We have a mission integrator who wants a small imaging satellite: a 3U CubeSat with fold-out solar panels and a telescope. They run it for research groups that need a few pictures a day of chosen sites from 500 km. Ten a year. They book the launches, so it has to go into any standard 3U dispenser: 100 x 100 x 340.5 mm over 8.5 mm rails, nothing more than 6.5 mm above the rails when stowed, centre of mass within 20 mm of the axis and 70 mm of the middle, and three separate inhibits so that it stays dead inside. The dispenser can push 1200 N on one side of the frame, and launch gives 15 g. Keep it under 5 kg.

The telescope is already picked: a one-piece fused silica block, 85 mm across and 70 mm long, 0.84 kg, 650 mm focal length. Its focus falls 13 mm behind the rear window, give or take 3 from block to block, and it has a ring groove round the window's middle for a stray-light tube. The panels should make 25 W in full Sun, whichever of their sides faces it, because the target decides the attitude. The bus is 7.4 V with 20 W peaks, and shadow lasts 35 minutes an orbit. It must turn 90 degrees in 20 seconds without propellant and know where it points in the dark as well. Their ground station works at 433 MHz. They also rehearse the panel release at their own site, so they must be able to re-arm it without opening the satellite.

Aim for 90,000 dollars in parts and shop time, telescope aside. We're a small machining shop with two technicians who assemble by hand, and at ten a year there's no money for moulds or dies.

## Design

**How many panels fit in 6.5 mm**

Power and the dispenser pull against each other, so I start there. A 69.1 x 39.5 mm triple-junction cell gives 1 W. Seven fit on a panel as long as the body, with a band left free for connectors and the hold-down. With the Sun square to the panels, two body faces stand at 45 degrees to it, and their 12 cells give 12 x 0.71 = 8.5 W. One panel a side adds 14 W, which makes 22.5 W and falls short. Two panels a side put 28 cells in the Sun. A third panel would add 3.2 mm to a stowed stack that already stands 6.3 mm above the rails.

So there are two wings of two panels, stowed as a Z on opposite faces. Cells on one side only would be cheaper, but the brief wants power from either side, so both faces carry them: 56 on the wings and 24 on the body. When open, one wing hinges in front of its rail and the other behind, so the satellite repeats after half a turn and both wings use the same pieces. A rail shades 2.6 mm of one panel's cells, which costs 0.3 W.

The boards are 1.2 mm FR4, etched and routed, with the strings in their copper. Alone they are too limp, so stainless channels stiffen their long edges.

**Opening the wings, and closing them again**

Motors would need room in that 6.3 mm, and the wings open only once in orbit. Each hinge line gets two torsion springs of 0.5 mm wire with 17 coils, at 3.4 N mm per radian each. A pair gives 28 mN m stowed and 7 open at the fold, and 29 and 13 at the root. Bending stress is 32 x 14.7 / (pi x 0.5³) = 1,200 MPa. Half the coils would double it, past the 2,000 MPa or so at which such wire breaks.

The hinge leaves are milled from 7075 and grip the board's corner, where the cells are cropped. The fold axis lies in the leaves' back plane, so the panels close back to back. The root leaf stops with a heel on the rail. There a sprung pin drops behind a step in the knuckle. While it rides on the knuckle it presses with 0.8 N. Even at a friction of 0.3, two pins cost 0.3 x 0.8 x 2.4 x 2 = 1.2 mN m, against 13 at the least. I allow 50 N a pin for the wing's rebound, which needs a sum from the springs' energy and a test. The fold has no latch. In a slew the outer panel asks for well under 0.1 mN m of its 7.

At 15 g a stowed wing of 0.24 kg pulls with 35 N. A polyethylene cord holds it with 56 to 66 N and presses it onto silicone rests. Polyethylene creeps, so the cord ends on a spring of about 6.4 N/mm: a millimetre of creep still leaves 50 N. Either of two 8.2 ohm resistors on 5 V melts the cord with 3 W. A bought pin puller would also do, but resistors and cord suit the price and can be used again at the customer's site. A blade presses the latch pins down, a leader wire draws a new cord in through the eyelet, and a notched spool on the outer panel winds it tight. No panel comes off.

**Frame and stacking**

A one-piece milled tube would be stiff, but hard to load by hand. I split it into two side frames with the rails, two shear walls and five plates, all milled from plate and, except for the top one, located on dowels. The side frames are 7075, since they slide in the dispenser and hold M1.6 and M2 threads in 4.4 mm ledges. Walls and plates are 6061. If one rail takes the whole 1200 N, its weakest section, beside the separation switch, has about 40 mm²: 30 MPa.

The telescope with its housing is 1.25 kg, 72 mm above the middle, or +90 kg mm. Battery, wheels, torque rods and star cameras go below and give about -100 kg mm. The cards sit between.

**Glass, focus and stray light**

The glass stands in a turned titanium housing on six injected silicone pads and between two silicone rings. If two pads take the 125 N of a 15 g side load, they see 125 / 308 mm² = 0.4 MPa. Over 60 degrees of cooling, titanium closes in on the glass by 0.02 mm of radius. Aluminium would close by 0.06, nearly all of the 0.07 mm that the guide strips leave. Those three strips centre the block before a thin black tube enters its groove.

The focus varies by 3 mm either way, too much for shims. A spacer, nominally 5 mm, is milled to each block's measured focus, and a 0.5 mm shim trims the rest. The outer baffle ends 0.5 mm below the aperture ring, so the telescope stands on its three feet alone.

**Turning and knowing where it points**

With the wings open, the largest inertia is about 0.055 kg m². A 90 degree turn in 20 s needs 4 x 1.57 / 400 x 0.055 = 0.9 mN m and stores 8.6 mN m s. Three wheels do it, each built here from a frameless motor, two 624 bearings and a 42 mm stainless flywheel. The rotor's 2.2e-5 kg m² at 785 rad/s stores 17 mN m s. An aluminium flywheel would store only 7, too little for a turn about one wheel's axis. At that speed an empty battery still drives (6.6 - 5.5 V) / 3 ohm x 7 mN m/A = 2.6 mN m, less friction. Three torque rods unload the wheels.

Two star cameras look out sideways. With the telescope looking straight down from 500 km, the Earth's limb lies 22 degrees off their axes, and their baffles shade the lenses from 19.3 degrees on.

**Power, radio and wiring**

Four 18650 cells hold 46 Wh. A shadow at a full 20 W takes 11.7 Wh, a quarter of that. Two separation switches in the rail feet and a remove-before-flight plug could work the three inhibits. But the plug is out by launch, which would leave two in the dispenser. So a third separation switch sits in the right side frame's other foot and holds the third inhibit there; on the ground the plug holds the same one. The root hinge's latch pin is in the way of its lead, which therefore leaves the rail 5 mm higher than the others, between that pin and the bracket's upper screw. Both side frames are cut alike, so one foot of the left frame has an empty hole. A quarter wave at 433 MHz is 173 mm, and a face is only 100 mm wide, so each of the two whips folds once on superelastic wire and is laced down over its own resistors.

Flat jumpers, 13 mm wide, cross the hinges. Most of the harness runs in 2.5 mm gaps between the decks and the side frames' bars, and ends in keyed plugs, or in coaxial ones at the radio.

**Building it**

One shear wall lies down as the jig. The middle deck with its cards, the telescope, the wheel deck and the battery plate go into its dowel holes. Then come the second wall, top plate, side frames, body panels and wings. The cords are rigged last, from outside. Every made piece is milled, turned, wound, sawn, etched or cut from sheet, so nothing needs a mould or die.

**Check against the brief**

- Rails: met, 100 x 100 x 340.5 mm, 8.5 mm wide.
- Stowed height: met, 6.3 mm at the cord spool. Only 0.2 mm is spare, so every wing gets measured.
- Mass: 4.3 kg by estimate, under 5; to be weighed.
- Centre of mass: met by estimate, within 15 mm of the middle (70 allowed) and 2 mm of the axis (20 allowed).
- 1200 N: met, 30 MPa in the rail. 7075 yields at about 500, which covers the slot's notch and offset, and even unsupported the rail buckles only at 2.6 kN.
- 15 g: on paper the cord keeps 50 N against 35, and the glass pads see 0.4 MPa where silicone bears several; to be tested on a shaker.
- 25 W from either side: met, 27.7 W from the wings and 8.5 W from the body at the cells' rating; if heat takes a fifth, 29 W remain. An empty battery asks for at least 25 / 6.6 = 3.8 A from the chargers. They pass 1.7 A for each wing and 0.5 A for the other body panels, 3.9 A in all, which is 29 W at 7.4 V and 25.7 W on an empty battery. Hot cells and the chargers' losses have to be set against that last figure before release.
- 20 W peaks: met, 3 A at 6.6 V on a 4 A bus, and a 35-minute shadow takes a quarter of the battery. The orbit's average is only about 18 W, so 20 W can't run all the time.
- 90 degrees in 20 s: met, with twice the torque and storage.
- Pointing in the dark: star cameras; to be tested.
- Focus: met, with spacers from about 2 to 8 mm.
- Inhibits: three hold in the dispenser, each by its own separation switch; to be tested.
- 433 MHz link: provided; to be tested.
- Re-arming from outside: laid out so that no panel comes off; threading the cord is to be tested by hand.
- Cost: not costed; the 80 solar cells, the other parts and the shop hours must be priced against the 90,000 dollars before release. Cord release, home-built wheels, stock battery cells and tool-free processes serve it; cells on both faces work against it.

Some weak spots stay open. The wheels have no isolators, so they may blur a picture: I must work out the shake during an exposure, and add isolators if it's too much. The whips' wire is superelastic only from -20 °C, so they should be released warm; if they can't be, they need another wire. UHF carries no more than a few pictures a day, and even that isn't shown until picture size, data rate and pass times are worked out.

design.py (build123d, millimetres) builds the pieces and their assembly, and ends with product, the parts list, where each made piece names the folder of its shop programs. Its other words: bodies: what moves as one, the first standing still; joins: how the copies of a body hold; joints: a tree, each at 0 in the pose drawn; stops: copies that meet at the end of a range; springs: their two ends; cables: drawn only; order: each copy with the way it comes from, and how far; show: about six seconds of the product at work; yearly: how many are made in a year; spec: the ratings, loads, sizes and flows of such a product; drives: what moves each axis. Part 1 of 4:

FILE: design.py
"""3U CubeSat with a one-piece glass telescope, three reaction wheels and two double-fold solar wings."""

import math
from collections import defaultdict, namedtuple

from build123d import *


# The bus has the axes u, v, z and stands turned, so that the wings lie along x. It repeats after half a turn.
# On a face of the bus or of a wing, x runs across, y along the rails and z outward.
BUS_TURN = 45

# ---- Screws and holes
PITCH = {1.6: 0.35, 2: 0.4, 2.5: 0.45, 3: 0.5, 5: 0.8}
CLEARANCE = {1.6: 1.8, 2: 2.2, 2.5: 2.7, 3: 3.2}
SUNK_HEAD = {1.6: 2.6, 2: 4.48, 2.5: 5.6}  # the whole cone; JCIS 10-70 class 1 for M1.6, else ISO 10642
SUNK_BELOW = {1.6: 0.1, 2: 0.15, 2.5: 0.15}  # under the face, so that the standard's largest head is still flush
SUNK_MOUTH = {d: head + 2 * SUNK_BELOW[d] for d, head in SUNK_HEAD.items()}
LOW_HEAD, SMALL_SUNK_HEAD = (3, 0.5), (2.4, 0.5)  # JCIS 10-70
PAN_HEAD = {1.6: (3.2, 1.3), 2: (4.0, 1.6), 3: (5.6, 2.4)}  # ISO 7045
CAP_HEAD = {2: 3.8, 2.5: 4.5, 3: 5.5}  # ISO 4762
KEY, SET_KEY = {2: 1.5, 2.5: 2, 3: 2.5}, {1.6: 0.7, 2: 0.9}
DOWEL_D, DOWEL_L, DOWEL_SEAT, DOWEL_SLIP, DOWEL_DEEP = 2, 6, 2.03, 2.1, 3.6  # bonded in its seat, loose in the mating hole
BOND, LEAD_IN = 0.05, 0.3  # play in a round seat that is bonded; chamfer where a fit is entered

# ---- Frame: rails to the CubeSat Design Specification, 3U
HALF, LENGTH, RAIL, RAIL_R = 50, 340.5, 8.5, 1
INNER = HALF - RAIL
LEDGE_X, LEDGE_TOP, BAR_UNDER = 35.5, 45.9, 43.5  # ledges and cross bars under the wing-side panel
WEB_Y = (3, 339)
FRAME_WINDOWS = [(15, 72), (79, 140), (180, 328)]
WINDOW_R = 4.5
RAIL_SCREW_X, RAIL_SCREWS = 46, (38, 77, 91, 142, 183, 206, 252, 264)
RAIL_DOWELS = (55, 290)
WALL_IN, WALL_OUT, WALL_Y = 44, 48, (3, 334)  # shear walls under the sensor-side panels
WALL_WINDOWS = [(-32, 32, 23, 39), (-32, 32, 49, 67), (-13, 32, 55, 93), (-32, -12, 103, 193), (12, 32, 103, 193), (-32, 32, 202.5, 325)]
DECK_V, DECK_T, DECK_SCREW_V, DECK_DOWEL_V = 41, 5, 26, 32.5
BASE_Z, WHEEL_DECK_Z, MIDDLE_DECK_Z, PAYLOAD_DECK_Z, TOP_Z = 4.5, 41.5, 95.5, 196, 327.5  # undersides
BASE_POCKET = (-17, 17, -37, 37, 2)
WHEEL_DECK_WINDOWS = [(-24, -4, -30, 5), (3, 35, -35, -16), (-20, 20, 22, 36)]
MIDDLE_DECK_WINDOWS = [(-14, 14, -14, 14), (25, 36, -20, 20), (-36, -25, -20, 5)]
PAYLOAD_DECK_WINDOWS = [(-35, -24, -24, 24), (-12, 32, 23, 36), (-12, 32, -36, -23)]
WAY = 42.4  # the harness runs between the decks and the side frames

# ---- Solar cells
CELL_W, CELL_H, CELL_T, CELL_CROP, CELL_PITCH = 69.1, 39.5, 0.4, 8, 40.6
TAB_X, TAB_W, TAB_SHORT, TAB_MIDDLE, TAB_LONG, TAB_SPINE = 22.5, 7, 4, 1.6, 7.5, 0.6
BUS_BAR = (21, 3.5, 0.5)

# ---- Body panels
PANEL_X, PANEL_SCREW_X = 41.2, 38.5
SIDE_T, SIDE_Y = 1.2, (7, 339)
SIDE_STRINGS = [(12, 3), (173.2, 4)]  # lower edge, cells
SIDE_SCREWS = [(s * PANEL_SCREW_X, y) for s in (-1, 1) for y in (69, 120, 170, 221, 261, 335.6)] + [(-PANEL_SCREW_X, 10.5), (32, 12)]  # low heads, under the stowed wing
TOOLING_HOLE, TOOLING_RING = 1.2, 2.5  # plated holes along the boards' edges
SIDE_TOOLING = [(-PANEL_SCREW_X, y) for y in (29, 100, 110, 242)] + [(PANEL_SCREW_X, y) for y in (127, 195, 272)]
PROBE_PAD, PROBE_X = 2, 32  # the cells are flash-tested at a pad over each row, and one in a cropped corner of the upper row
SIDE_NOTCH = (-30, 166)  # inner and upper edge: room for the loop of the fold jumper, and the way to the hold-down's plunger
SIDE_FLEX_X, SIDE_SOCKET = 17, (22, 194)
CORD_Y, CORD_HOLE = 160, 4
SENSOR_T, SENSOR_Y = 1.6, (7, 335)
SENSOR_STRINGS = [(155, 1), (208, 3)]
UPRIGHT_CELL = (15, 105)
SENSOR_SCREWS = [(s * PANEL_SCREW_X, y) for s in (-1, 1) for y in (10, 116, 224, 331.5)]
VENTS, VENT_Y, VENT_W, VENT_L = (-19.5, -30), 130, 3, 22
SENSOR_TOOLING = [(-PANEL_SCREW_X, 62), (-PANEL_SCREW_X, 153), (PANEL_SCREW_X, 187)]
SERVICE_AT, SERVICE, SERVICE_WAYS, SERVICE_PITCH = (15, 147.5), (38.5, 3.05, 2.3), 30, 1.27  # 1.27 mm socket strip; leaves 4.6 for the remove-before-flight plug
SERVICE_KEY = 4  # this way is blocked in both rows and the plugs lack its pins, so none goes in turned or shifted
SUN_SENSOR, SENSOR_DIODE = (20, 63), (32, 201)
SENSOR_SOCKET, SERVICE_SOCKET = (-21.5, 110), (-21.5, 182)

# ---- Wings
WING_PITCH, WING_T, WING_Y = 78, 1.2, (8.5, 332)  # stowed, the knuckles leave 8.5 of each rail free
WING_MID = sum(WING_Y) / 2
WING_X, WING_NARROW, WING_END = 38.7, 34.8, 328
WING_STRINGS = [(14, 3), (165.2, 4)]
STIFFENER_L, STIFFENER_LEG, STIFFENER_W, STIFFENER_WALL = 231, 3.8, 2.8, 0.7
TAB_END, BAR_TAB_X, TAB_TOOLING = 302, 11, (-36.7, 289)
FLEX_Y, FLEX_W, FLEX_T = 149, 13, 0.12
FLEX_HUMP = 9  # slack for the loop of the folded jumper
FLEX_SOCKET, SUNK_SOCKET_H = (6, 17, 1.2), 0.7  # the mouth lies at half the height over the board
LOOP_X, LOOP_W, LOOP_FLOOR = 20.5, 14.4, 44.3  # stowed, the root jumper loops into a notch of the body panel and a pocket of the frame
FOLD_LOOP_X = -33  # the fold jumper loops into a like pocket, which ends beside the tensioner's screw
BAND_H, BAND_CUT, INNER_WINDOW_X, TIP_WINDOW_X, MID_SOCKET_X = 17.4, (-28.5, -15), 21, 22, 17.5
SUNK_SOCKET_X = BAND_CUT[0] + FLEX_SOCKET[0] / 2
CORD_SLOT, CLEAT, CLEAT_BOSS = (15, 5.6), (16, 6.4, 1.4), (14, 3.6, 2.2)
CLEAT_HOLE, CLEAT_RECESS = (-1, 1.5, 1), (5, 0.35)  # the cord's hole: place, diameter, radius of its mouth; width and floor
# The cord is hooked over a tooth of a spool and wound in until its plunger stops, then let back to the first notch that takes the lock screw: 56 to 66 N.
SPOOL_X, SPOOL_DRUM, SPOOL_FLANGE, SPOOL_NOTCHES, SPOOL_NOTCH, SPOOL_LOCK_R = 2.6, (2.8, 1.6), (6.2, 0.65), 6, 1.7, 2.9
SPOOL_SEAT = (SPOOL_DRUM[0] + 0.05, -0.15)  # the drum turns in it
TAB_NOTCH = (2, 290, 298)
# The cord's 62 N bow the stowed wing down onto the bearer, and the bow presses its corners on their snubbers.
# At 15 g the stiffeners stop on each other and on the low screws' heads before cell meets cell.
SNUBBER, WING_SNUBBER_T, TIP_SNUBBER_T, BODY_SNUBBER_T = (3.5, 6), 2, 2.5, 1
SNUBBER_X, TIP_SNUBBER_Y, BODY_SNUBBER_Y = 36.8, 294, 322
TIP_SNUBBERS = [(SNUBBER_X, y) for y in (TIP_SNUBBER_Y, 2 * WING_MID - TIP_SNUBBER_Y)]  # between the panels, under the free corners
BODY_SNUBBERS = [(-SNUBBER_X, y) for y in (BODY_SNUBBER_Y, 2 * WING_MID - BODY_SNUBBER_Y)]  # under the fold's leaves, which they keep off the body's cells
WING_SNUBBERS = [(s * 11, FLEX_Y + t * 3.5) for s in (-1, 1) for t in (-1, 1)]  # between the panels, beside the cord
BEARER, BEARER_AT = (17, 4, 1.5), (3.5, 146)

# ---- Hinges; stowed, everything stays between the rails and within 6 of their plane
ROOT_U, ROOT_W = WING_PITCH / 2, 50.4
ROOT_OPEN, FOLD_OPEN = 135, 180
HINGE_Y, HINGE_HALF = 315, 11
HINGES = (HINGE_Y, 2 * WING_MID - HINGE_Y)
KNUCKLE_R, KNUCKLE_L, FORK_L = 2.4, 3, 2.8
HINGE_PLAY, HINGE_FLOAT = 0.2, 0.3  # round a knuckle; along the pin, where board and frame grow unlike
FORK = (HINGE_HALF - FORK_L, HINGE_HALF)
EYE = (FORK[0] - HINGE_FLOAT - KNUCKLE_L, FORK[0] - HINGE_FLOAT)
LEAF_BACK, LEAF_FRONT, LEAF_REACH, LEAF_NOTCH = -1.6, 2.4, 26.5, 3.5
LEAF_ARM = WING_PITCH / 2 - WING_NARROW  # both leaves of a hinge line seat on the board's one straight edge
LEAF_CLEAR = KNUCKLE_R + HINGE_PLAY
LEAF_SLIT = WING_T + 0.2  # takes a board 10% over its size; epoxy fills the rest
RELIEF_D, RELIEF_SET = 1.6, 0.5  # lets the mating knuckle into a milled corner
LEAF_SCREWS = [(8, 12.5), (22.5, 15)]  # from the axis, from the hinge's middle
HEEL_BACK, HEEL_START, HEEL_END, HEEL_ROOT, KNUCKLE_FLAT = -3.5, 1.5, 3.8, 2.2, -2.2  # the heel lands on the rail, whose edge enters a vee
BRACKET_X, BRACKET_HALF, BRACKET_TOP, BRACKET_R, BRACKET_SCREW = -4, 17.2, -2.6, 3, (-0.8, 14.1)
PIN_D, PIN_HEAD, PIN_GROOVE, PIN_TIP = 1.97, (2.6, 0.8), (1.5, 0.45), 0.8
BUSH_D, BUSH_PRESS, BUSH_BORE, BORE_D = 3, 0.03, 2.07, 2  # pressed in, a bush closes to 2.04 and leaves the pin 0.07
SPRING_WIRE, SPRING_R, SPRING_COILS, SPRING_PITCH, SPRING_LEG = 0.5, 1.65, 17, 0.52, 3.8
LEG_DIP, FOLD_PRELOAD, ROOT_PRELOAD = 11.1, 60, 115  # a pair gives 28 to 7 mN m at the fold, 29 to 13 at the root
FOLD_SWEEP = 360 * SPRING_COILS - 2 * LEG_DIP
ROOT_SWEEP = 360 * SPRING_COILS + 180 - ROOT_OPEN - LEG_DIP
# A sprung pin rides on a knuckle of each root hinge, on a dry film of MoS2, and drops behind a square step when the wing is open.
LATCH_U, LATCH_Y, LATCH_STEP, LATCH_FLOOR = 0.35, 6, -0.45, 1.85  # the pin, the step's face and its floor, from the hinge's axis
LATCH_NOSE, LATCH_FLANGE, LATCH_SEAT, LATCH_GUIDE = (1.4, 0.7), (4, 1), (3.2, 2), 2.02  # diameters and lengths
LATCH_STROKE = ROOT_W - LATCH_FLOOR - LATCH_NOSE[1] - LATCH_FLANGE[1] - LEDGE_TOP
LATCH_SPRING, LATCH_FITTED = (0.25, 2.9, 4, 4.2), LATCH_SEAT[1] + LATCH_STROKE  # wire, outer diameter, coils, free length: 0.6 to 1 N

# ---- Release, separation switches and antennas
# The hold-down cord is a spliced loop. From the eyelet it runs in one line, flat over both resistors and through a spring, to the tail of a hollow plunger.
# It is renewed from outside: a leader wire, pushed into the eyelet, is turned by the housing's cup and comes out at the tail, in a window of the frame.
BURN_BOARD, BURN_T, BURN_SCREWS, BURN_SOCKET = (-11.7, 10, 151, 179), 1.2, [(7, 154), (7, 176)], (-4, 172)
BURN_RESISTORS, BURN_CHIP = (-5.2, -9.2), (6.3, 3.2, 0.6)
EYELET = (2, 3.9, 3.5, 5.4, 0.4)  # bore, shank and its length, flange and its height
CORD_D, CORD_W, CORD_WAY, CORD_CUP = 0.4, 41.8, 3, -0.8  # the spring's axis lies 0.3 nearer the board than the cord on the resistors
TENSIONER, TENSIONER_UNDER, TENSIONER_BOSS, TENSIONER_NOSE = (0.1 - LEDGE_X, -12, 11), 37.6, (8.4, LEDGE_TOP - 0.1), (3, 6, 41.3)
TENSIONER_BORE, TENSIONER_SEAT, TENSIONER_EAR, TENSIONER_SCREWS = 6.2, -13.2, 5, (-30, 7.5)
PLUNGER_PISTON, PLUNGER_STEM, PLUNGER_TAIL, PLUNGER_BORE, PLUNGER_GROOVE = (6.1, 1.8), (3.8, 15.6), (3.2, 4.2), 1.6, (2.4, 0.8, 1)  # at 62 N the tail is flush with the housing
TAIL_WINDOW = (-38.5, 5.8, 4.2)  # place, diameter, width of its neck
CORD_SPRING = (1, 6, 11, 26)  # wire, outer diameter, coils, free length: 6.4 N/mm, 35 N at rest, 66 N on the stop
CORD_FITTED = LEDGE_X + TENSIONER_SEAT - PLUNGER_PISTON[1]
CORD_STROKE = CORD_FITTED - PLUNGER_STEM[1]
SWITCH_X, SWITCH_L, SWITCH_PIN, SWITCH_STROKE, SWITCH_SLOT = -(HALF - RAIL / 2), 15, 2, 2, (18, 25, 45.1)
HINGE_SLOT = (23, 30)  # in the rail beside the root hinge the lead leaves between the latch pin and the bracket's upper screw
HOLDER, HOLDER_T, HOLDER_POST, HOLDER_SCREWS = (-38, 35, 0.4, 6.8), 1, (5, 3.5, 0.7), [(-16, 5), (12, 5)]
HOLDER_RIB, FERRULE_Z = (41, 2.9, -4), -1  # under the wall's edge: its end, its upper edge, its inner face
# A whip of two rods lies folded and laced on its holder. Freed, its two superelastic joints spring straight: a quarter wave at 433 MHz.
ANTENNA_D, ANTENNA_L, ANTENNA_FEED, ANTENNA_R = 1, 73, (38.5, 1.8), 2.3
ANTENNA_WIRE, ANTENNA_GRIP, ANTENNA_FREE, FERRULE_L = 0.3, 4, 0.5, 10  # stowed, the wire is strained by 6.5%, and recovers from 8%
# The lacing runs from a post on the panel flat over two resistors and both rods, and round the holder's edge to a spring of 3 N under the base plate.
LACING_D, LACING_X, LACING_RESISTORS, LACING_POST, LACING_NOTCH = 0.2, 3, (10, 14.2), 18.6, (2, 2.3)
HOLDER_POSTS = (-29, LACING_X, 27)
LACING_SPRING, LACING_ANCHOR = (0.4, 3.6, 11.8), 24  # wire, outer diameter, length of the coils as they are stretched by 5
POST, SPRING_POST = (3.6, 2.6, 1.5, 0.6), (4.6, 2.6, 4, 2.2, 1.6)  # head, waist, height, top of the groove, foot
POST_RECESS = (3.4, 2.8)  # for the screw's head in the spring's post: diameter, floor
LUG, LUG_AT, LUG_TURN = (4.5, 2, 5, 0.3), (-34, -33), -125  # eye, tail's width and reach, thickness
PATCH = (25, 4)

# ---- Battery: four 18650 cells
CELL18650, CELL_SEAT = (18.4, 65), 18.6
PACK_PITCH, PACK_U, PACK_T, PACK_H = 20.1, 24, 8, 22
PACK_SPACER = (5, 2)  # keeps the heater's warmth from the base plate
PACK_Z = BASE_Z + DECK_T + PACK_SPACER[1]
STRAP, STRAP_TAG, STRAP_HOLE = (8, 0.15), (4, 4.5), 1.5  # width, thickness; the tag's width and its foot, which is soldered through a hole of the board
STRAP_SLOT, STRAP_ARCH, STRAP_BEND_R = (1, 6.5), (6, 1.2), 0.3  # the slots lead the welding current through the can; the arch gives between cells and tag
HEATER = (36, 72, 0.3)
PACK_BOARD, PACK_SOCKETS, HEATER_PADS = (36.5, 38), [(0, -30.7, 180), (0, 30.7, 0)], (13, 30)

# ---- Reaction wheels
WHEEL_SIZE, WHEEL_H, WHEEL_BORE, WHEEL_FLOOR, WHEEL_CORNER, WHEEL_SIDE_Z = 46, 18, 43.5, 2, 19, 9.3
BEARING = (4, 13, 5)  # 624
BEARING_RING, BEARING_LIP = 6.9, 10.4
BOSS_D, BOSS_STEP_D, BOSS_TOP, BOSS_FLAT = 17, 19, 12.5, 7.9  # the flat clocks the stator to the Hall sensors
STATOR_D, STATOR_H, MAGNET_BORE, MAGNET_D, MAGNET_H = 27.4, 6, 28.2, 32, 7.5
FLYWHEEL_D, FLYWHEEL_Z, FLYWHEEL_WEB, FLYWHEEL_HOLE = 42, (5.5, 16.5), 13.5, 5.5
MAGNET_PLAY, TRIM_CIRCLE, TRIM_HOLES, TRIM_DEEP = 0.02, 37, 6, 3  # the whole rotor is balanced to G1 in two planes, by set screws
SHAFT_COLLAR, SHAFT_SEAT, SHAFT_JOURNAL, UPPER_BEARING_Z = 6.6, FLYWHEEL_HOLE + 0.03, 4.005, 17
WAVE_WASHER = (12.6, 10, 0.2, 0.8)
COVER_T, COVER_BOSS_D, COVER_TOP, SPIGOT_PLAY = 2, 18, 24, 0.04
DRIVER_D, DRIVER_BORE, DRIVER_T, DRIVER_SCREW_R = 43, 19.6, 1, 18
FILM_T = 0.25
DRIVER_TOP = WHEEL_FLOOR + FILM_T + DRIVER_T
LEAD_Z, LEAD_HOLE, STATOR_PADS = 4, 2.6, (-2, -12.5)  # the housing's only opening; it vents along the lead
U_WHEEL, V_WHEEL = (-43.5, -16), (20.5, -12)  # the middles of their floors; they stand between the star cameras, and the third wheel lies on the middle deck
WHEEL_RPM = 7500  # stores 17 mN m s; an empty battery still gives 2.3 mN m there

# ---- Torque rods and star cameras
ROD_D, ROD_L, CORE_D, CORE_L, ROD_HIGH = 9, 48, 5, 58, 5.5
X_ROD, Y_ROD, Z_ROD = (0, 28), (-11, -11), (-30, 13)
MODULE_SHIFT, ROD_SLOT = 3.5, 6.6  # the wheel deck comes from below and slides onto its dowel; the upright rod's tip follows in a slot
ROD_POST = (16, 5, 3, 7.4, 9.5, 5.8)  # foot's length, thickness and height; upright's width and height; screws
STAR_AT, STAR_SIZE, STAR_L = (-28, 83.5), 24, 32.5
STAR_LENS_Z, STAR_BORE, STAR_STOP, STAR_MOUTH, STAR_POCKET = 22.2, 12.6, 11.7, (15, 28.5), (18, 3.5)  # the focus lies 21 behind the lens
# The baffle shades the lens from 19.3 degrees on; from 500 km, with the telescope looking down, the Earth's limb lies 22 degrees off the axis.
STAR_BAFFLE_L, STAR_VANES, STAR_VANE_T, STAR_VANE_HOLES = 32, 7, 0.8, (8.4, 14)
STAR_BAFFLE_D, STAR_GROOVE_D = (STAR_MOUTH[0] - BOND, 18), (13.6, 16.6)  # of its rear and its front half
STAR_WAY, STAR_OPENING = 18.6, 15.6  # in the shear wall; in the panel
STAR_BACK = WALL_OUT - 0.2 - STAR_BAFFLE_L - STAR_MOUTH[1]
STAR_SCREWS, STAR_DOWEL = [(0, 8.5), (0, 25.5)], (8, 8.5)
LENS_D, LENS_R, LENS_T = 12.5, (11.38, -11.49, -89.92), (4.6, 1.1)
HOOD, HOOD_T, HOOD_OPENING, HOOD_SCREW = 25, 2.5, 15, 10.5
CAMERA_BOARD, CAMERA_SCREW = 23.4, 9.3  # board and shim stand back from the face by which the body is bolted to the deck
IMAGE_Z = 1.5  # the image lies so far over the board, seen through the sensor's lid

# ---- Cards and backplane
BOARD_T, CARD, CARD_HOLE, FIRST_STANDOFF, STANDOFF, STANDOFF_AF = 1.6, 37, 33, 25, 12, 5.5
CARDS = ("Attitude card", "Power card", "Radio card", "Computer card")
CARD_Z = [MIDDLE_DECK_Z + DECK_T + FIRST_STANDOFF + k * (STANDOFF + BOARD_T) for k in range(len(CARDS))]
SOCKET, SOCKET_BACK, PLUG_END, SOCKET_SET = (9.25, 4.2, 3.4), -1.6, 4.3, 30.7
CARD_PLUG, CARD_NOSE, MATE = (7, 24, 5), (4.4, 20, 2.6), (4.4, 24, 5.6)
BACKPLANE, BACKPLANE_SCREWS = (15, 116.5, 183.5), [(x, y) for x in (-7, 7) for y in (120, 180)]
LANES = (-20.5, -7.2, 7.2, 20.5)
SWITCH_LANE, BURN_LANE, CAMERA_LANE, UHF_LANE, GPS_LANE, COAX_SET = -23, -22, 14, 28, -12.5, 25
CARD_SOCKETS = {  # u, v, and the turn that points the mouth outward
    "Attitude card": [(u, s * SOCKET_SET, 90 - 90 * s) for s in (1, -1) for u in LANES],
    "Power card": PACK_SOCKETS + [(s * u, -s * SOCKET_SET, 90 + 90 * s) for s in (1, -1) for u in (SWITCH_LANE, SIDE_SOCKET[0])] + [(-s * SOCKET_SET, -s * SENSOR_SOCKET[0], 90 * s) for s in (1, -1)],
    "Computer card": [(s * BURN_LANE, -s * SOCKET_SET, 90 + 90 * s) for s in (1, -1)] + [(-s * SOCKET_SET, -s * SERVICE_SOCKET[0], 90 * s) for s in (1, -1)] + [(CAMERA_LANE, -SOCKET_SET, 180)],
    "Radio card": [],
}
COAX_SOCKETS = [(UHF_LANE, -COAX_SET, 180), (-UHF_LANE, COAX_SET, 0), (GPS_LANE, COAX_SET, 0)]
COAX = (3, 2.5, 3, 1.8)  # body, height, neck's reach and height

# ---- Telescope
GLASS_D, GLASS_L, GLASS_LAND, GLASS_SAG, GLASS_WINDOW, GLASS_BEVEL, SECONDARY = 85, 70, 78, 4.6, 24, 0.6, (10, 0.85)
PRIMARY_R, GLASS_INDEX = 153.5, 1.458
# A tube in a cored groove, and a mask over the secondary mirror, shut every straight way from the scene to the sensor.
GLASS_GROOVE, SNOUT, SNOUT_BEVEL, SNOUT_FLANGE, SNOUT_SPIGOT, MASK = (7.4, 11.6, 32), (8.8, 10.2, 31.5), 0.2, (20, 0.8), 1.5, (24, 0.5)
BARREL_D, BARREL_BORE, BARREL_L, BARREL_FLOOR, BARREL_LEDGE_D, GLASS_Z = 90, 86.2, 85, 2.5, 75, 4
BARREL_THREAD, BARREL_PITCH, BARREL_RELIEF = 87, 0.75, (87.2, 71.5, 73.5)
GUIDE_STRIP, GUIDE_Z = (3, 62, 0.5), 9  # three strips centre the glass within 0.15 before the tube, which has 0.7 of play, enters its groove
CAMERA_BOSS_D, CAMERA_BOSS_L, CAMERA_BORE, SHIM_T = 36, 4.9, 17, 0.5
FOCUS_SPACER = 5
FOOT_CIRCLE, FOOT_D, FOOT_H = 81, 7, 2
BARREL_Z = PAYLOAD_DECK_Z + DECK_T + FOOT_H
CAMERA_Z = BARREL_Z - CAMERA_BOSS_L - SHIM_T - FOCUS_SPACER - BOARD_T  # the back of the camera's board
BACK_FOCUS = GLASS_Z + CAMERA_BOSS_L + SHIM_T + FOCUS_SPACER - IMAGE_Z  # in vacuum, behind the window
PRIME_FOCUS = PRIMARY_R / 2 - GLASS_WINDOW ** 2 / (8 * PRIMARY_R) - (GLASS_L - SECONDARY[1])  # beyond the secondary mirror
SECONDARY_R = round(2 / (1 / PRIME_FOCUS - 1 / (GLASS_L - SECONDARY[1] + GLASS_INDEX * BACK_FOCUS)), 2)
CUSHION, CUSHION_SEAT = (85.5, 79.5, 1), 0.85
PAD_D, PAD_Z, PAD_HOLE, VENT_D = 14, (24, 58), 2.5, 1.5
RETAINER_BORE, RETAINER_T, RETAINER_Z = 80, 4, GLASS_Z + GLASS_L + CUSHION_SEAT
BAFFLE_D, BAFFLE_BORE, BAFFLE_GROOVE, BAFFLE_NECK, BAFFLE_THREAD_L, BAFFLE_NECK_L = 86, 80, 84, 83, 6, 6
BAFFLE_GAP = 0.5  # under the aperture ring, so that the telescope stands on its feet alone
BAFFLE_L = TOP_Z + DECK_T - BAFFLE_GAP - BARREL_Z - RETAINER_Z - RETAINER_T
VANES, VANE_START, VANE_PITCH, VANE_T = 6, 7.5, 6, 1
TOP_BORE, APERTURE, APERTURE_EAR = 83.4, (86.4, 80, 1), (35, 7)
HEAT_STRAP, HEAT_STRAP_SCREWS = (6.8, 37, 12, 0.2), [(33.7, -6), (33.7, 6)]  # ends, half width, thickness
HEAT_LOOP, HEAT_BEND_R = (13.5, 29, 6), 0.5  # its legs, and how far it hangs; the soft foil follows the focus with 2 N at most


# ======== Features

Bore = namedtuple("Bore", "kind d at along depth through")
UP, DOWN = (0, 0, 1), (0, 0, -1)
ON_BASE = (Align.CENTER, Align.CENTER, Align.MIN)
BELOW = (Align.CENTER, Align.CENTER, Align.MAX)
CUT = Mode.SUBTRACT


def bores(kind, d, places, along, depth, through=True):
    """Holes of one kind: tap (d is the thread, depth its length), sunk (for a countersunk screw d), drill or ream."""
    return [Bore(kind, d, tuple(at), along, depth, through) for at in places]


def on(z, points):
    return [(x, y, z) for x, y in points]


def corners(x, y=None):
    return [(a * x, b * (x if y is None else y)) for a in (-1, 1) for b in (-1, 1)]


def round_about(diameter, count):
    return [(diameter / 2 * math.cos(k * math.tau / count), diameter / 2 * math.sin(k * math.tau / count)) for k in range(count)]


def pilot_depth(bore):
    return bore.depth if bore.through else bore.depth + 2 * PITCH[bore.d]


def drill(table):
    """Cuts a table of holes into the part that is being built."""
    alike = defaultdict(list)
    for bore in table:
        alike[bore._replace(at=None)].append(Plane(bore.at, z_dir=bore.along).location)
    for bore, places in alike.items():
        with Locations(*places):
            Cylinder((CLEARANCE[bore.d] if bore.kind == "sunk" else bore.d) / 2, bore.depth, align=ON_BASE, mode=CUT)
            if bore.kind == "sunk":
                Cone(SUNK_MOUTH[bore.d] / 2, bore.d / 2, (SUNK_MOUTH[bore.d] - bore.d) / 2, align=ON_BASE, mode=CUT)
            if bore.kind == "tap" and not bore.through:
                Cylinder((bore.d - PITCH[bore.d]) / 2, pilot_depth(bore), align=ON_BASE, mode=CUT)


def block(x0, x1, y0, y1, z0, z1, r=0, mode=Mode.ADD):
    """A rectangle with corners of radius r, extruded along z."""
    with BuildSketch(Plane.XY.offset(min(z0, z1))) as outline:
        with Locations(((x0 + x1) / 2, (y0 + y1) / 2)):
            RectangleRounded(abs(x1 - x0), abs(y1 - y0), r) if r else Rectangle(abs(x1 - x0), abs(y1 - y0))
    extrude(outline.sketch, amount=abs(z1 - z0), mode=mode)


def disc(d, z0, z1, places=((0, 0),), mode=Mode.ADD):
    with Locations(*on(z0, places)):
        Cylinder(d / 2, z1 - z0, align=ON_BASE, mode=mode)


def slot(x, y, length, width, z0, z1, turn=0, mode=Mode.ADD):
    with BuildSketch(Plane.XY.offset(z0)) as outline:
        with Locations((x, y)):
            SlotOverall(length, width, rotation=turn)
    extrude(outline.sketch, amount=z1 - z0, mode=mode)


def prism(points, z0, z1, mode=Mode.ADD):
    with BuildSketch(Plane.XY.offset(z0)) as outline:
        Polygon(*points, align=None)
    extrude(outline.sketch, amount=z1 - z0, dir=UP, mode=mode)


def turned(profile):
    """Revolves a profile of (diameter, z) about z."""
    with BuildSketch(Plane.XZ) as section:
        Polygon(*[(d / 2, z) for d, z in profile], align=None)
    revolve(section.sketch, Axis.Z)


def ring(outer, inner, height):
    with BuildPart() as part:
        disc(outer, 0, height)
        disc(inner, 0, height, mode=CUT)
    return part.part


def hinge_rod(x, z, radius, y0, y1, mode=Mode.ADD):
    with Locations((x, (y0 + y1) / 2, z)):
        Cylinder(radius, abs(y1 - y0), rotation=(90, 0, 0), mode=mode)


def lengthwise(d, x0, x1, mode=Mode.ADD):
    """A cylinder on the x axis."""
    with Locations(((x0 + x1) / 2, 0, 0)):
        Cylinder(d / 2, abs(x1 - x0), rotation=(0, 90, 0), mode=mode)


def bent_strip(path, radius, wide, thick, plane=Plane.XZ):
    """A strip whose middle runs through corners in the plane."""
    with BuildLine(plane) as line:
        FilletPolyline(*path, radius=radius)
    with BuildSketch(Plane(line.line @ 0, x_dir=plane.z_dir, z_dir=line.line % 0)) as section:
        Rectangle(wide, thick)
    sweep(section.sketch, path=line.line)


# ======== Frame

BRACKET_SCREWS = [(ROOT_U + BRACKET_SCREW[0], y + s * BRACKET_SCREW[1]) for y in HINGES for s in (-1, 1)]
LATCHES = [(ROOT_U + LATCH_U, HINGES[0] + LATCH_Y), (ROOT_U + LATCH_U, HINGES[1] - LATCH_Y)]
TENSIONER_POINTS = [(TENSIONER_SCREWS[0], CORD_Y + s * TENSIONER_SCREWS[1]) for s in (-1, 1)]
LOOP_Y = (FLEX_Y - LOOP_W / 2, FLEX_Y + LOOP_W / 2)
RAIL_POINTS = [(s * RAIL_SCREW_X, y) for s in (-1, 1) for y in RAIL_SCREWS]
DOWEL_POINTS = [(s * RAIL_SCREW_X, y) for s in (-1, 1) for y in RAIL_DOWELS]
SIDE_FRAME_BORES = [
    *bores("sunk", 2, on(HALF, RAIL_POINTS), DOWN, RAIL),
    *bores("sunk", 2, on(LEDGE_TOP, TENSIONER_POINTS), DOWN, LEDGE_TOP - INNER),
    *bores("tap", 1.6, on(LEDGE_TOP, SIDE_SCREWS + BURN_SCREWS), DOWN, LEDGE_TOP - INNER),
    *bores("tap", 2, on(LEDGE_TOP, BRACKET_SCREWS), DOWN, LEDGE_TOP - INNER),
    *bores("ream", LATCH_GUIDE, on(LEDGE_TOP, LATCHES), DOWN, LEDGE_TOP - INNER),
    *bores("drill", LATCH_SEAT[0], on(LEDGE_TOP, LATCHES), DOWN, LATCH_SEAT[1], False),
    *bores("drill", CORD_HOLE, on(LEDGE_TOP, [(0, CORD_Y)]), DOWN, LEDGE_TOP - BAR_UNDER),
    *bores("ream", DOWEL_SLIP, on(INNER, DOWEL_POINTS), UP, DOWEL_DEEP, False),
    *bores("tap", 5, [(s * SWITCH_X, 0, -SWITCH_X) for s in (1, -1)], (0, 1, 0), SWITCH_L + 2, False),
    *bores("drill", 5 - PITCH[5], [(-SWITCH_X, 0, -SWITCH_X)], (0, 1, 0), HINGE_SLOT[0] + 1, False),  # the tap's own drill, run on into the slot
]


def make_side_frame():
    with BuildPart() as frame:
        for s in (-1, 1):
            block(s * INNER, s * HALF, 0, LENGTH, INNER, HALF)
        fillet([e for e in frame.edges().filter_by(Axis.Y).group_by(Axis.Z)[-1] if abs(e.center().X) > HALF - 1], RAIL_R)
        block(-INNER, INNER, *WEB_Y, INNER, LEDGE_TOP)
        block(-LEDGE_X, LEDGE_X, 0, LENGTH, INNER, BAR_UNDER, mode=CUT)
        for y0, y1 in FRAME_WINDOWS:
            block(-LEDGE_X, LEDGE_X, y0, y1, INNER, HALF, WINDOW_R, CUT)
        block(SWITCH_X - 2, -LEDGE_X + 4, *SWITCH_SLOT[:2], INNER, SWITCH_SLOT[2], 1.5, CUT)  # way for the switch's lead
        block(LEDGE_X - 4, 2 - SWITCH_X, *HINGE_SLOT, INNER, SWITCH_SLOT[2], 1.5, CUT)  # and for the third switch's
        block(LOOP_X, INNER, *LOOP_Y, LOOP_FLOOR, LEDGE_TOP, 2, CUT)
        block(-INNER, FOLD_LOOP_X, *LOOP_Y, LOOP_FLOOR, LEDGE_TOP, 2, CUT)
        block(-LEDGE_X, FOLD_LOOP_X, FLEX_Y, LOOP_Y[1], LOOP_FLOOR, LEDGE_TOP, mode=CUT)  # this corner opens into the tensioner's slot
        (tail, window, neck), half = TAIL_WINDOW, TENSIONER_BOSS[0] / 2 + 0.1
        block(-LEDGE_X, TENSIONER[1], CORD_Y - half, CORD_Y + half, INNER, LEDGE_TOP, 1.5, CUT)  # its end takes the thrust of the cord's spring
        block(tail, -LEDGE_X, CORD_Y - neck / 2, CORD_Y + neck / 2, INNER, LEDGE_TOP, mode=CUT)
        disc(window, INNER, LEDGE_TOP, [(tail, CORD_Y)], CUT)
        drill(SIDE_FRAME_BORES)
    return frame.part


DECKS = (BASE_Z, WHEEL_DECK_Z, MIDDLE_DECK_Z, PAYLOAD_DECK_Z, TOP_Z)
DECK_SCREWS = [(s * DECK_SCREW_V, z + DECK_T / 2) for z in DECKS for s in (-1, 1)]
HOOD_SCREWS = [(STAR_AT[0] + x, STAR_AT[1] + y) for x, y in corners(HOOD_SCREW)]
WALL_MID, WALL_T = (WALL_IN + WALL_OUT) / 2, WALL_OUT - WALL_IN
SHEAR_WALL_BORES = [
    *bores("sunk", 2.5, on(WALL_OUT, DECK_SCREWS), DOWN, WALL_T),
    *bores("ream", DOWEL_SLIP, on(WALL_OUT, [(DECK_DOWEL_V, z + DECK_T / 2) for z in DECKS[:-1]]), DOWN, WALL_T),
    *bores("tap", 1.6, on(WALL_OUT, SENSOR_SCREWS + HOOD_SCREWS + HOLDER_SCREWS + [(LACING_X, LACING_POST)]), DOWN, WALL_T),
    *bores("tap", 2, on(WALL_OUT, BACKPLANE_SCREWS), DOWN, WALL_T),
    *[b for s in (-1, 1) for b in bores("tap", 2, [(s * INNER, y, WALL_MID) for y in RAIL_SCREWS], (-s, 0, 0), 4.4, False)],
    *[b for s in (-1, 1) for b in bores("ream", DOWEL_SEAT, [(s * INNER, y, WALL_MID) for y in RAIL_DOWELS], (-s, 0, 0), DOWEL_DEEP, False)],
]


def make_shear_wall():
    with BuildPart() as wall:
        block(-INNER, INNER, *WALL_Y, WALL_IN, WALL_OUT)
        for window in WALL_WINDOWS:
            block(*window, WALL_IN, WALL_OUT, WINDOW_R, CUT)
        disc(STAR_WAY, WALL_IN, WALL_OUT, [STAR_AT], CUT)
        drill(SHEAR_WALL_BORES)
    return wall.part


EDGE_TAPS = [b for s in (-1, 1) for b in bores("tap", 2.5, [(s * WALL_IN, t * DECK_SCREW_V, DECK_T / 2) for t in (-1, 1)], (-s, 0, 0), 5, False)]
EDGE_DOWELS = [Bore("ream", DOWEL_SEAT, (s * WALL_IN, s * DECK_DOWEL_V, DECK_T / 2), (-s, 0, 0), DOWEL_DEEP, False) for s in (-1, 1)]


def deck(windows):
    block(-WALL_IN, WALL_IN, -DECK_V, DECK_V, 0, DECK_T, 1)
    for window in windows:
        block(*window, 0, DECK_T, WINDOW_R - 1, CUT)


PACK_SCREWS = corners(PACK_U, PACK_PITCH)
BASE_PLATE_BORES = [
    *EDGE_TAPS, *EDGE_DOWELS,
    *bores("sunk", 2, on(0, PACK_SCREWS), UP, DECK_T),
    *bores("tap", 2, [(s * LUG_AT[0], s * LUG_AT[1], 0) for s in (-1, 1)], UP, DECK_T),
    *bores("tap", 1.6, [(s * LACING_ANCHOR, s * LACING_X, 0) for s in (-1, 1)], UP, DECK_T),
]


def make_base_plate():
    with BuildPart() as plate:
        deck([])
        block(*BASE_POCKET, DECK_T, WINDOW_R, CUT)
        drill(BASE_PLATE_BORES)
    return plate.part


UPRIGHT_WHEEL_SCREWS = [p for s in (-1, 1) for p in ((U_WHEEL[0] + WHEEL_SIDE_Z, U_WHEEL[1] + s * WHEEL_CORNER), (V_WHEEL[0] + s * WHEEL_CORNER, V_WHEEL[1] + WHEEL_SIDE_Z))]
POST_SPAN = (CORE_L - ROD_POST[1]) / 2
ROD_POSTS = [(X_ROD[0] + s * POST_SPAN, X_ROD[1], 90) for s in (-1, 1)] + [(Y_ROD[0], Y_ROD[1] + s * POST_SPAN, 0) for s in (-1, 1)]
ROD_SCREWS = [(u, v + s * ROD_POST[5]) if turn else (u + s * ROD_POST[5], v) for u, v, turn in ROD_POSTS for s in (-1, 1)]
WHEEL_DECK_BORES = [
    *EDGE_TAPS, *EDGE_DOWELS,
    *bores("tap", 2, on(DECK_T, ROD_SCREWS), DOWN, DECK_T),
    *bores("drill", CLEARANCE[2.5], on(DECK_T, UPRIGHT_WHEEL_SCREWS), DOWN, DECK_T),
    *bores("ream", CORE_D + BOND, on(DECK_T, [Z_ROD]), DOWN, DECK_T),
]


def make_wheel_deck():
    with BuildPart() as plate:
        deck(WHEEL_DECK_WINDOWS)
        drill(WHEEL_DECK_BORES)
    return plate.part


def over_star_cameras(points):
    """Places on the middle deck above places (across, along) on the two star cameras."""
    return [(-s * (STAR_BACK + along), -s * (STAR_AT[0] + across)) for s in (1, -1) for across, along in points]


FLAT_WHEEL_SCREWS = corners(WHEEL_CORNER)
MIDDLE_DECK_BORES = [
    *EDGE_TAPS, *EDGE_DOWELS,
    *bores("tap", 3, on(DECK_T, corners(CARD_HOLE)), DOWN, DECK_T),
    *bores("sunk", 2, on(0, FLAT_WHEEL_SCREWS), UP, DECK_T),
    *bores("drill", CLEARANCE[2], on(DECK_T, over_star_cameras(STAR_SCREWS)), DOWN, DECK_T),
    *bores("ream", DOWEL_SLIP, on(DECK_T, over_star_cameras([STAR_DOWEL])), DOWN, DECK_T),
]


def make_middle_deck():
    with BuildPart() as plate:
        deck(MIDDLE_DECK_WINDOWS)
        slot(Z_ROD[0] - MODULE_SHIFT / 2, Z_ROD[1], ROD_SLOT + MODULE_SHIFT, ROD_SLOT, 0, DECK_T, mode=CUT)
        drill(MIDDLE_DECK_BORES)
    return plate.part


FEET = round_about(FOOT_CIRCLE, 3)
PAYLOAD_DECK_BORES = [
    *EDGE_TAPS, *EDGE_DOWELS,
    *bores("drill", CLEARANCE[3], on(DECK_T + FOOT_H, FEET), DOWN, DECK_T + FOOT_H),
    *bores("tap", 2, on(DECK_T, HEAT_STRAP_SCREWS), DOWN, DECK_T),
]


def make_payload_deck():
    with BuildPart() as plate:
        deck(PAYLOAD_DECK_WINDOWS)
        disc(FOOT_D - 0.4, DECK_T, DECK_T + FOOT_H, FEET)
        disc(CAMERA_BOSS_D, 0, DECK_T, mode=CUT)  # pilot of the telescope
        drill(PAYLOAD_DECK_BORES)
    return plate.part


TOP_PLATE_BORES = EDGE_TAPS + bores("tap", 2, on(DECK_T, corners(APERTURE_EAR[0])), DOWN, DECK_T)


def make_top_plate():
    with BuildPart() as plate:
        deck([])
        block(-LEDGE_X + 4, LEDGE_X - 4, -BAR_UNDER + 0.1, BAR_UNDER - 0.1, 0, DECK_T, 1)
        disc(TOP_BORE, 0, DECK_T, mode=CUT)
        drill(TOP_PLATE_BORES)
    return plate.part


def make_aperture_ring():
    outer, inner, thick = APERTURE
    with BuildPart() as part:
        with BuildSketch():
            Circle(outer / 2)
            for turn in (45, -45):
                SlotCenterToCenter(2 * math.sqrt(2) * APERTURE_EAR[0], APERTURE_EAR[1], rotation=turn)
            Circle(inner / 2, mode=CUT)
        extrude(amount=thick)
        disc(CLEARANCE[2], 0, thick, corners(APERTURE_EAR[0]), CUT)
    return part.part


# ======== Solar panels

def make_solar_cell():
    x, y = CELL_W / 2, CELL_H / 2
    with BuildPart() as cell:
        prism([(-x, -y), (x, -y), (x, y - CELL_CROP), (x - CELL_CROP, y), (CELL_CROP - x, y), (-x, y - CELL_CROP)], 0, CELL_T)
    return cell.part


def make_interconnect():
    """Lies in the gap at a cell's straight edge; its three tabs lap onto the cells."""
    gap, edge = CELL_PITCH - CELL_H, -CELL_H / 2
    with BuildPart() as strip:
        block(-TAB_X - TAB_W / 2, TAB_X + TAB_W / 2, edge - gap + 0.25, edge - 0.25, 0, CELL_T)
        for x in (-TAB_X, 0, TAB_X):
            block(x - TAB_W / 2, x + TAB_W / 2, edge - gap - 0.3, edge + 0.3, CELL_T, CELL_T + 0.1)
            block(x - TAB_W / 2, x + TAB_W / 2, edge - gap, edge, 0, CELL_T)
    return strip.part


def end_tab(outer, middle):
    edge = -CELL_H / 2
    with BuildPart() as comb:
        block(-TAB_X, TAB_X, edge - TAB_SPINE, edge, 0, CELL_T)
        for x, reach in ((-TAB_X, outer), (0, middle), (TAB_X, outer)):
            block(x - TAB_W / 2, x + TAB_W / 2, edge - reach, edge, 0, CELL_T)
    return comb.part


def make_short_tab():
    return end_tab(TAB_SHORT, TAB_MIDDLE)


def make_top_tab():
    return end_tab(TAB_SHORT, TAB_SHORT)


def make_long_tab():
    return end_tab(TAB_LONG, TAB_LONG)


def make_bus_bar():
    with BuildPart() as bar:
        block(-BUS_BAR[0] / 2, BUS_BAR[0] / 2, 0, BUS_BAR[1], 0, BUS_BAR[2], 0.5)
    return bar.part


def make_wing_side_panel():
    seat = ROOT_U + BRACKET_X - 0.3
    with BuildPart() as board:
        block(-PANEL_X, PANEL_X, *SIDE_Y, 0, SIDE_T, 1)
        block(seat, HALF, HINGES[0] - BRACKET_HALF - 0.3, HINGES[0] + BRACKET_HALF + 0.3, 0, SIDE_T, 1, CUT)
        block(seat, HALF, 0, HINGES[1] + BRACKET_HALF + 0.3, 0, SIDE_T, 1, CUT)
        block(-HALF, SIDE_NOTCH[0], LOOP_Y[0], SIDE_NOTCH[1], 0, SIDE_T, 1, CUT)
        block(LOOP_X, HALF, *LOOP_Y, 0, SIDE_T, 1, CUT)
        disc(CORD_HOLE, 0, SIDE_T, [(0, CORD_Y)], CUT)
        disc(CLEARANCE[1.6], 0, SIDE_T, SIDE_SCREWS, CUT)
        disc(TOOLING_HOLE, 0, SIDE_T, SIDE_TOOLING, CUT)
    return board.part


def make_sensor_side_panel():
    x, y = STAR_AT
    with BuildPart() as board:
        block(-PANEL_X, PANEL_X, *SENSOR_Y, 0, SENSOR_T, 1)
        block(x - STAR_OPENING / 2, x + STAR_OPENING / 2, y - STAR_OPENING / 2, y + STAR_OPENING / 2, 0, SENSOR_T, 2, CUT)
        for vent in VENTS:
            slot(vent, VENT_Y, VENT_L, VENT_W, 0, SENSOR_T, 90, CUT)
        disc(CLEARANCE[1.6], 0, SENSOR_T, SENSOR_SCREWS + HOOD_SCREWS + [(LACING_X, LACING_POST)], CUT)
        disc(TOOLING_HOLE, 0, SENSOR_T, SENSOR_TOOLING, CUT)
    return board.part


def both_ends(y):
    return (y, 2 * WING_MID - y)


WING_TOOLING = [(TAB_TOOLING[0], y) for y in both_ends(TAB_TOOLING[1])]


def leaf_holes(side):
    return [(side * (ROOT_U - x), y) for x, along in LEAF_SCREWS for y in both_ends(HINGE_Y + along)]

def wing_board(tip):
    """A wing's board; its root is at -x. With tip, the +x edge is free and has cropped corners."""
    under, tab = WING_X - STIFFENER_WALL, WING_MID + STIFFENER_L / 2 + 0.5
    edge = [(under, tab), (WING_X, tab + 1), (WING_X, TAB_END), (WING_NARROW, TAB_END)]
    hinged = edge + [(WING_NARROW, WING_Y[1])]
    free = edge + [(WING_NARROW, WING_END - CELL_CROP), (WING_NARROW - CELL_CROP, WING_END), (BAR_TAB_X, WING_END), (BAR_TAB_X, WING_Y[1])]
    upper = (free if tip else hinged) + [(-x, y) for x, y in hinged[::-1]]
    band = (FLEX_Y - BAND_H / 2, FLEX_Y + BAND_H / 2)
    with BuildPart() as board:
        with BuildSketch() as outline:
            Polygon(*upper, *[(x, both_ends(y)[1]) for x, y in upper[::-1]], align=None)
            fillet([v for v in outline.vertices() if abs(v.Y - WING_MID) > tab + 2 - WING_MID], 0.6)
        extrude(amount=WING_T)
        for end, past in zip(both_ends(WING_END), both_ends(LENGTH)):
            for s in (-1,) if tip else (-1, 1):
                block(s * BAR_TAB_X, s * (BAR_TAB_X + 1.4), end, past, 0, WING_T, 0.6, CUT)
        block(*BAND_CUT, *band, 0, WING_T, 0.6, CUT)
        block(TIP_WINDOW_X if tip else INNER_WINDOW_X, HALF, *band, 0, WING_T, 0.6, CUT)
        if tip:
            slot(0, CORD_Y, CLEAT_BOSS[0] + 2 * BOND, CLEAT_BOSS[1] + 2 * BOND, 0, WING_T, mode=CUT)
            for y0, y1 in zip(both_ends(TAB_NOTCH[1]), both_ends(TAB_NOTCH[2])):
                block(-HALF, TAB_NOTCH[0] - WING_X, y0, y1, 0, WING_T, 0.6, CUT)
        else:
            block(-CORD_SLOT[0] / 2, CORD_SLOT[0] / 2, CORD_Y - CORD_SLOT[1] / 2, CORD_Y + CORD_SLOT[1] / 2, 0, WING_T, 1, CUT)
            disc(TOOLING_HOLE, 0, WING_T, WING_TOOLING, CUT)
        disc(CLEARANCE[1.6], 0, WING_T, leaf_holes(-1) + ([] if tip else leaf_holes(1)), CUT)
    return board.part


def make_inner_wing_board():
    return wing_board(False)


def make_outer_wing_board():
    return wing_board(True)


def make_stiffener():
    """A channel along y; its back is at x = 0, and it opens toward +x."""
    slit = STIFFENER_W / 2 - STIFFENER_WALL
    with BuildPart() as channel:
        block(0, STIFFENER_LEG, -STIFFENER_L / 2, STIFFENER_L / 2, -STIFFENER_W / 2, STIFFENER_W / 2)
        block(STIFFENER_WALL, STIFFENER_LEG, -STIFFENER_L / 2, STIFFENER_L / 2, -slit, slit, mode=CUT)
    return channel.part


CLEAT_DEEP = CLEAT[2] + CLEAT_BOSS[2]
CLEAT_BORES = [
    Bore("drill", CLEAT_HOLE[1], (CLEAT_HOLE[0], 0, CLEAT[2]), DOWN, CLEAT_DEEP, True),
    *bores("tap", 1.6, on(CLEAT[2], [(SPOOL_X, 0), (SPOOL_X + SPOOL_LOCK_R, 0)]), DOWN, CLEAT_DEEP),
]


def make_cleat():
    (hole, bore, mouth), (wide, floor) = CLEAT_HOLE, CLEAT_RECESS
    with BuildPart() as cleat:
        slot(0, 0, CLEAT[0], CLEAT[1], 0, CLEAT[2])
        slot(0, 0, CLEAT_BOSS[0], CLEAT_BOSS[1], -CLEAT_BOSS[2], 0)
        slot((hole + SPOOL_X) / 2, 0, SPOOL_X - hole + wide, wide, floor, CLEAT[2], mode=CUT)
        disc(SPOOL_SEAT[0], SPOOL_SEAT[1], floor, [(SPOOL_X, 0)], CUT)
        drill(CLEAT_BORES)
        fillet([e for e in cleat.edges().filter_by(GeomType.CIRCLE) if (e.arc_center - Vector(hole, 0, floor)).length < 0.01 and e.radius < bore], mouth)
    return cleat.part


SPOOL_H = SPOOL_DRUM[1] + SPOOL_FLANGE[1]
SPOOL_BORES = bores("sunk", 1.6, [(0, 0, SPOOL_H)], DOWN, SPOOL_H)


def make_cord_spool():
    """A pin spanner turns it by two notches. Its screw then clamps it, and the lock screw stands in a notch."""
    with BuildPart() as spool:
        disc(SPOOL_FLANGE[0], SPOOL_DRUM[1], SPOOL_H)
        disc(SPOOL_NOTCH, SPOOL_DRUM[1], SPOOL_H, round_about(2 * SPOOL_LOCK_R, SPOOL_NOTCHES), CUT)
        disc(SPOOL_DRUM[0], 0, SPOOL_DRUM[1])
        drill(SPOOL_BORES)
    return spool.part


def snubber(wide, long, thick):
    with BuildPart() as pad:
        block(-wide / 2, wide / 2, -long / 2, long / 2, 0, thick, 0.8)
    return pad.part


def make_wing_snubber():
    return snubber(*SNUBBER, WING_SNUBBER_T)


def make_tip_snubber():
    return snubber(*SNUBBER, TIP_SNUBBER_T)


def make_body_snubber():
    return snubber(*SNUBBER, BODY_SNUBBER_T)


def make_bearer():
    return snubber(*BEARER)


def flex_socket(sunk):
    """The jumper enters from +x. A sunken socket hangs through a window of its board, by two ears."""
    deep, wide, high = *FLEX_SOCKET[:2], SUNK_SOCKET_H if sunk else FLEX_SOCKET[2]
    with BuildPart() as socket:
        block(-deep / 2, deep / 2, -wide / 2, wide / 2, 0, high)
        if sunk:
            block(-deep / 2, deep / 2 - 0.1, -wide / 2 + 0.5, wide / 2 - 0.5, -WING_T, 0)
            block(-deep / 2 + 1, deep / 2 - 1, -wide / 2 - 1.4, wide / 2 + 1.4, 0, 0.3)
        block(0, deep / 2, -FLEX_W / 2, FLEX_W / 2, (high - FLEX_T) / 2, (high + FLEX_T) / 2, mode=CUT)
        block(-deep / 4, -deep / 6, -wide / 2 + 1, wide / 2 - 1, high - 0.25, high, mode=CUT)  # hinge of the lock
    return socket.part


def make_flex_socket():
    return flex_socket(False)


def make_sunken_flex_socket():
    return flex_socket(True)


def ribbon(path, radius):
    with BuildPart() as flex:
        bent_strip(path, radius, FLEX_W, FLEX_T)
    return flex.part


def on_wing(u, w):
    """A place (u, w) of the wing-side face, as (x, z) from the root of the open wing."""
    turn = math.radians(180 - ROOT_OPEN)
    u, w = u - ROOT_U, w - ROOT_W
    return (u * math.cos(turn) + w * math.sin(turn), w * math.cos(turn) - u * math.sin(turn))


FLEX_Z, SUNK_FLEX_Z = (WING_T + FLEX_SOCKET[2]) / 2, (WING_T + SUNK_SOCKET_H) / 2
SIDE_FLEX_W = LEDGE_TOP + SIDE_T + FLEX_SOCKET[2] / 2


def make_root_jumper():
    mouth = ROOT_U + BAND_CUT[0]
    path = [on_wing(SIDE_FLEX_X, SIDE_FLEX_W), on_wing(SIDE_FLEX_X + 6, SIDE_FLEX_W), (-4, 4.5), (mouth - 3, SUNK_FLEX_Z), (ROOT_U + SUNK_SOCKET_X, SUNK_FLEX_Z)]
    return ribbon(path, 5)


def make_fold_jumper():
    start, end = MID_SOCKET_X - ROOT_U, ROOT_U + SUNK_SOCKET_X
    return ribbon([(start, -FLEX_Z), (-10, -FLEX_Z), (0, -FLEX_HUMP), (10, -SUNK_FLEX_Z), (end, -SUNK_FLEX_Z)], 5)


def make_service_connector():
    wide, high, deep = SERVICE
    with BuildPart() as strip:
        block(-wide / 2, wide / 2, -high / 2, high / 2, 0, deep)
        with GridLocations(SERVICE_PITCH, high, SERVICE_WAYS, 2):
            Box(0.4, 1.6, 0.2, align=ON_BASE)  # solder tails
        with Locations([((k - (SERVICE_WAYS - 1) / 2) * SERVICE_PITCH, s * SERVICE_PITCH / 2, deep) for k in range(SERVICE_WAYS) if k != SERVICE_KEY for s in (-1, 1)]):
            Box(0.6, 0.6, deep - 0.5, align=BELOW, mode=CUT)
    return strip.part


HOOD_BORES = bores("drill", CLEARANCE[1.6], on(HOOD_T, corners(HOOD_SCREW)), DOWN, HOOD_T)


def make_hood():
    with BuildPart() as hood:
        block(-HOOD / 2, HOOD / 2, -HOOD / 2, HOOD / 2, 0, HOOD_T, 1.5)
        block(-HOOD_OPENING / 2, HOOD_OPENING / 2, -HOOD_OPENING / 2, HOOD_OPENING / 2, 0, HOOD_T, 2.2, CUT)
        drill(HOOD_BORES)
    return hood.part


# ======== Hinges: the axis runs along y through x = 0, the panel lies toward +x, its corner toward +y

LEAF_TOP, LEAF_GUSSET = WING_Y[1] - HINGE_Y, WING_END - CELL_CROP - HINGE_Y
LEAF_OUTLINE = [(LEAF_CLEAR, LEAF_GUSSET), (LEAF_ARM, LEAF_GUSSET), (LEAF_ARM + CELL_CROP, WING_END - HINGE_Y), (LEAF_REACH, WING_END - HINGE_Y), (LEAF_REACH, LEAF_TOP), (LEAF_CLEAR + LEAF_NOTCH, LEAF_TOP), (LEAF_CLEAR, LEAF_TOP - LEAF_NOTCH)]
PLATE_BACK = LEAF_BACK + LEAF_CLEAR
SPRING_FLOOR = -SPRING_R - SPRING_WIRE / 2
HEEL_CORNER = on_wing(ROOT_U + HEEL_ROOT, HALF)
LATCH_CORNER = on_wing(ROOT_U + LATCH_STEP, ROOT_W - LATCH_FLOOR)


def pair(span):
    return [span, (-span[1], -span[0])]


def leaf_bores(d, z, flip=(1, 1)):
    screws = [(flip[0] * x, flip[1] * y) for x, y in LEAF_SCREWS]
    return [
        *bores("sunk", 1.6, on(LEAF_BACK, screws), UP, -LEAF_BACK),
        *bores("tap", 1.6, on(LEAF_FRONT, screws), DOWN, LEAF_FRONT),
        Bore("ream", d, (0, (HINGE_HALF if d == BORE_D else EYE[1]), z), (0, -1, 0), 2 * (HINGE_HALF if d == BORE_D else EYE[1]), True),
    ]


def clevis():
    """The corner that grips the board between two cheeks."""
    prism(LEAF_OUTLINE, LEAF_BACK, LEAF_FRONT)
    block(LEAF_ARM, LEAF_REACH, 0, LEAF_TOP, -LEAF_SLIT / 2, LEAF_SLIT / 2, mode=CUT)


def fold_leaf(knuckles, relief):
    clevis()
    block(0, LEAF_ARM, -HINGE_HALF, HINGE_HALF, PLATE_BACK, LEAF_FRONT)  # its edge at x = 0 is the stop
    for y0, y1 in pair(knuckles):
        block(0, LEAF_ARM, y0, y1, LEAF_BACK, PLATE_BACK)
        hinge_rod(0, LEAF_BACK, KNUCKLE_R, y0, y1)
    disc(RELIEF_D, LEAF_BACK - KNUCKLE_R, PLATE_BACK, [(LEAF_CLEAR - RELIEF_SET, relief)], CUT)


EYE_LEAF_BORES = leaf_bores(BUSH_D, LEAF_BACK)
FORK_LEAF_BORES = leaf_bores(BORE_D, LEAF_BACK, (-1, 1))


def make_eye_leaf():
    with BuildPart() as leaf:
        fold_leaf(EYE, EYE[1] + RELIEF_SET)
        drill(EYE_LEAF_BORES)
    return leaf.part


def make_fork_leaf():
    with BuildPart() as leaf:
        fold_leaf(FORK, FORK[0] - RELIEF_SET)
        mirror(about=Plane.YZ, mode=Mode.REPLACE)
        drill(FORK_LEAF_BORES)
    return leaf.part


def vee(corner, z=HEEL_BACK):
    """A square notch from its corner (x, z) back to z."""
    x, deep = corner[0], corner[1] - z
    return [(x - deep, z), (x + deep, z), corner]
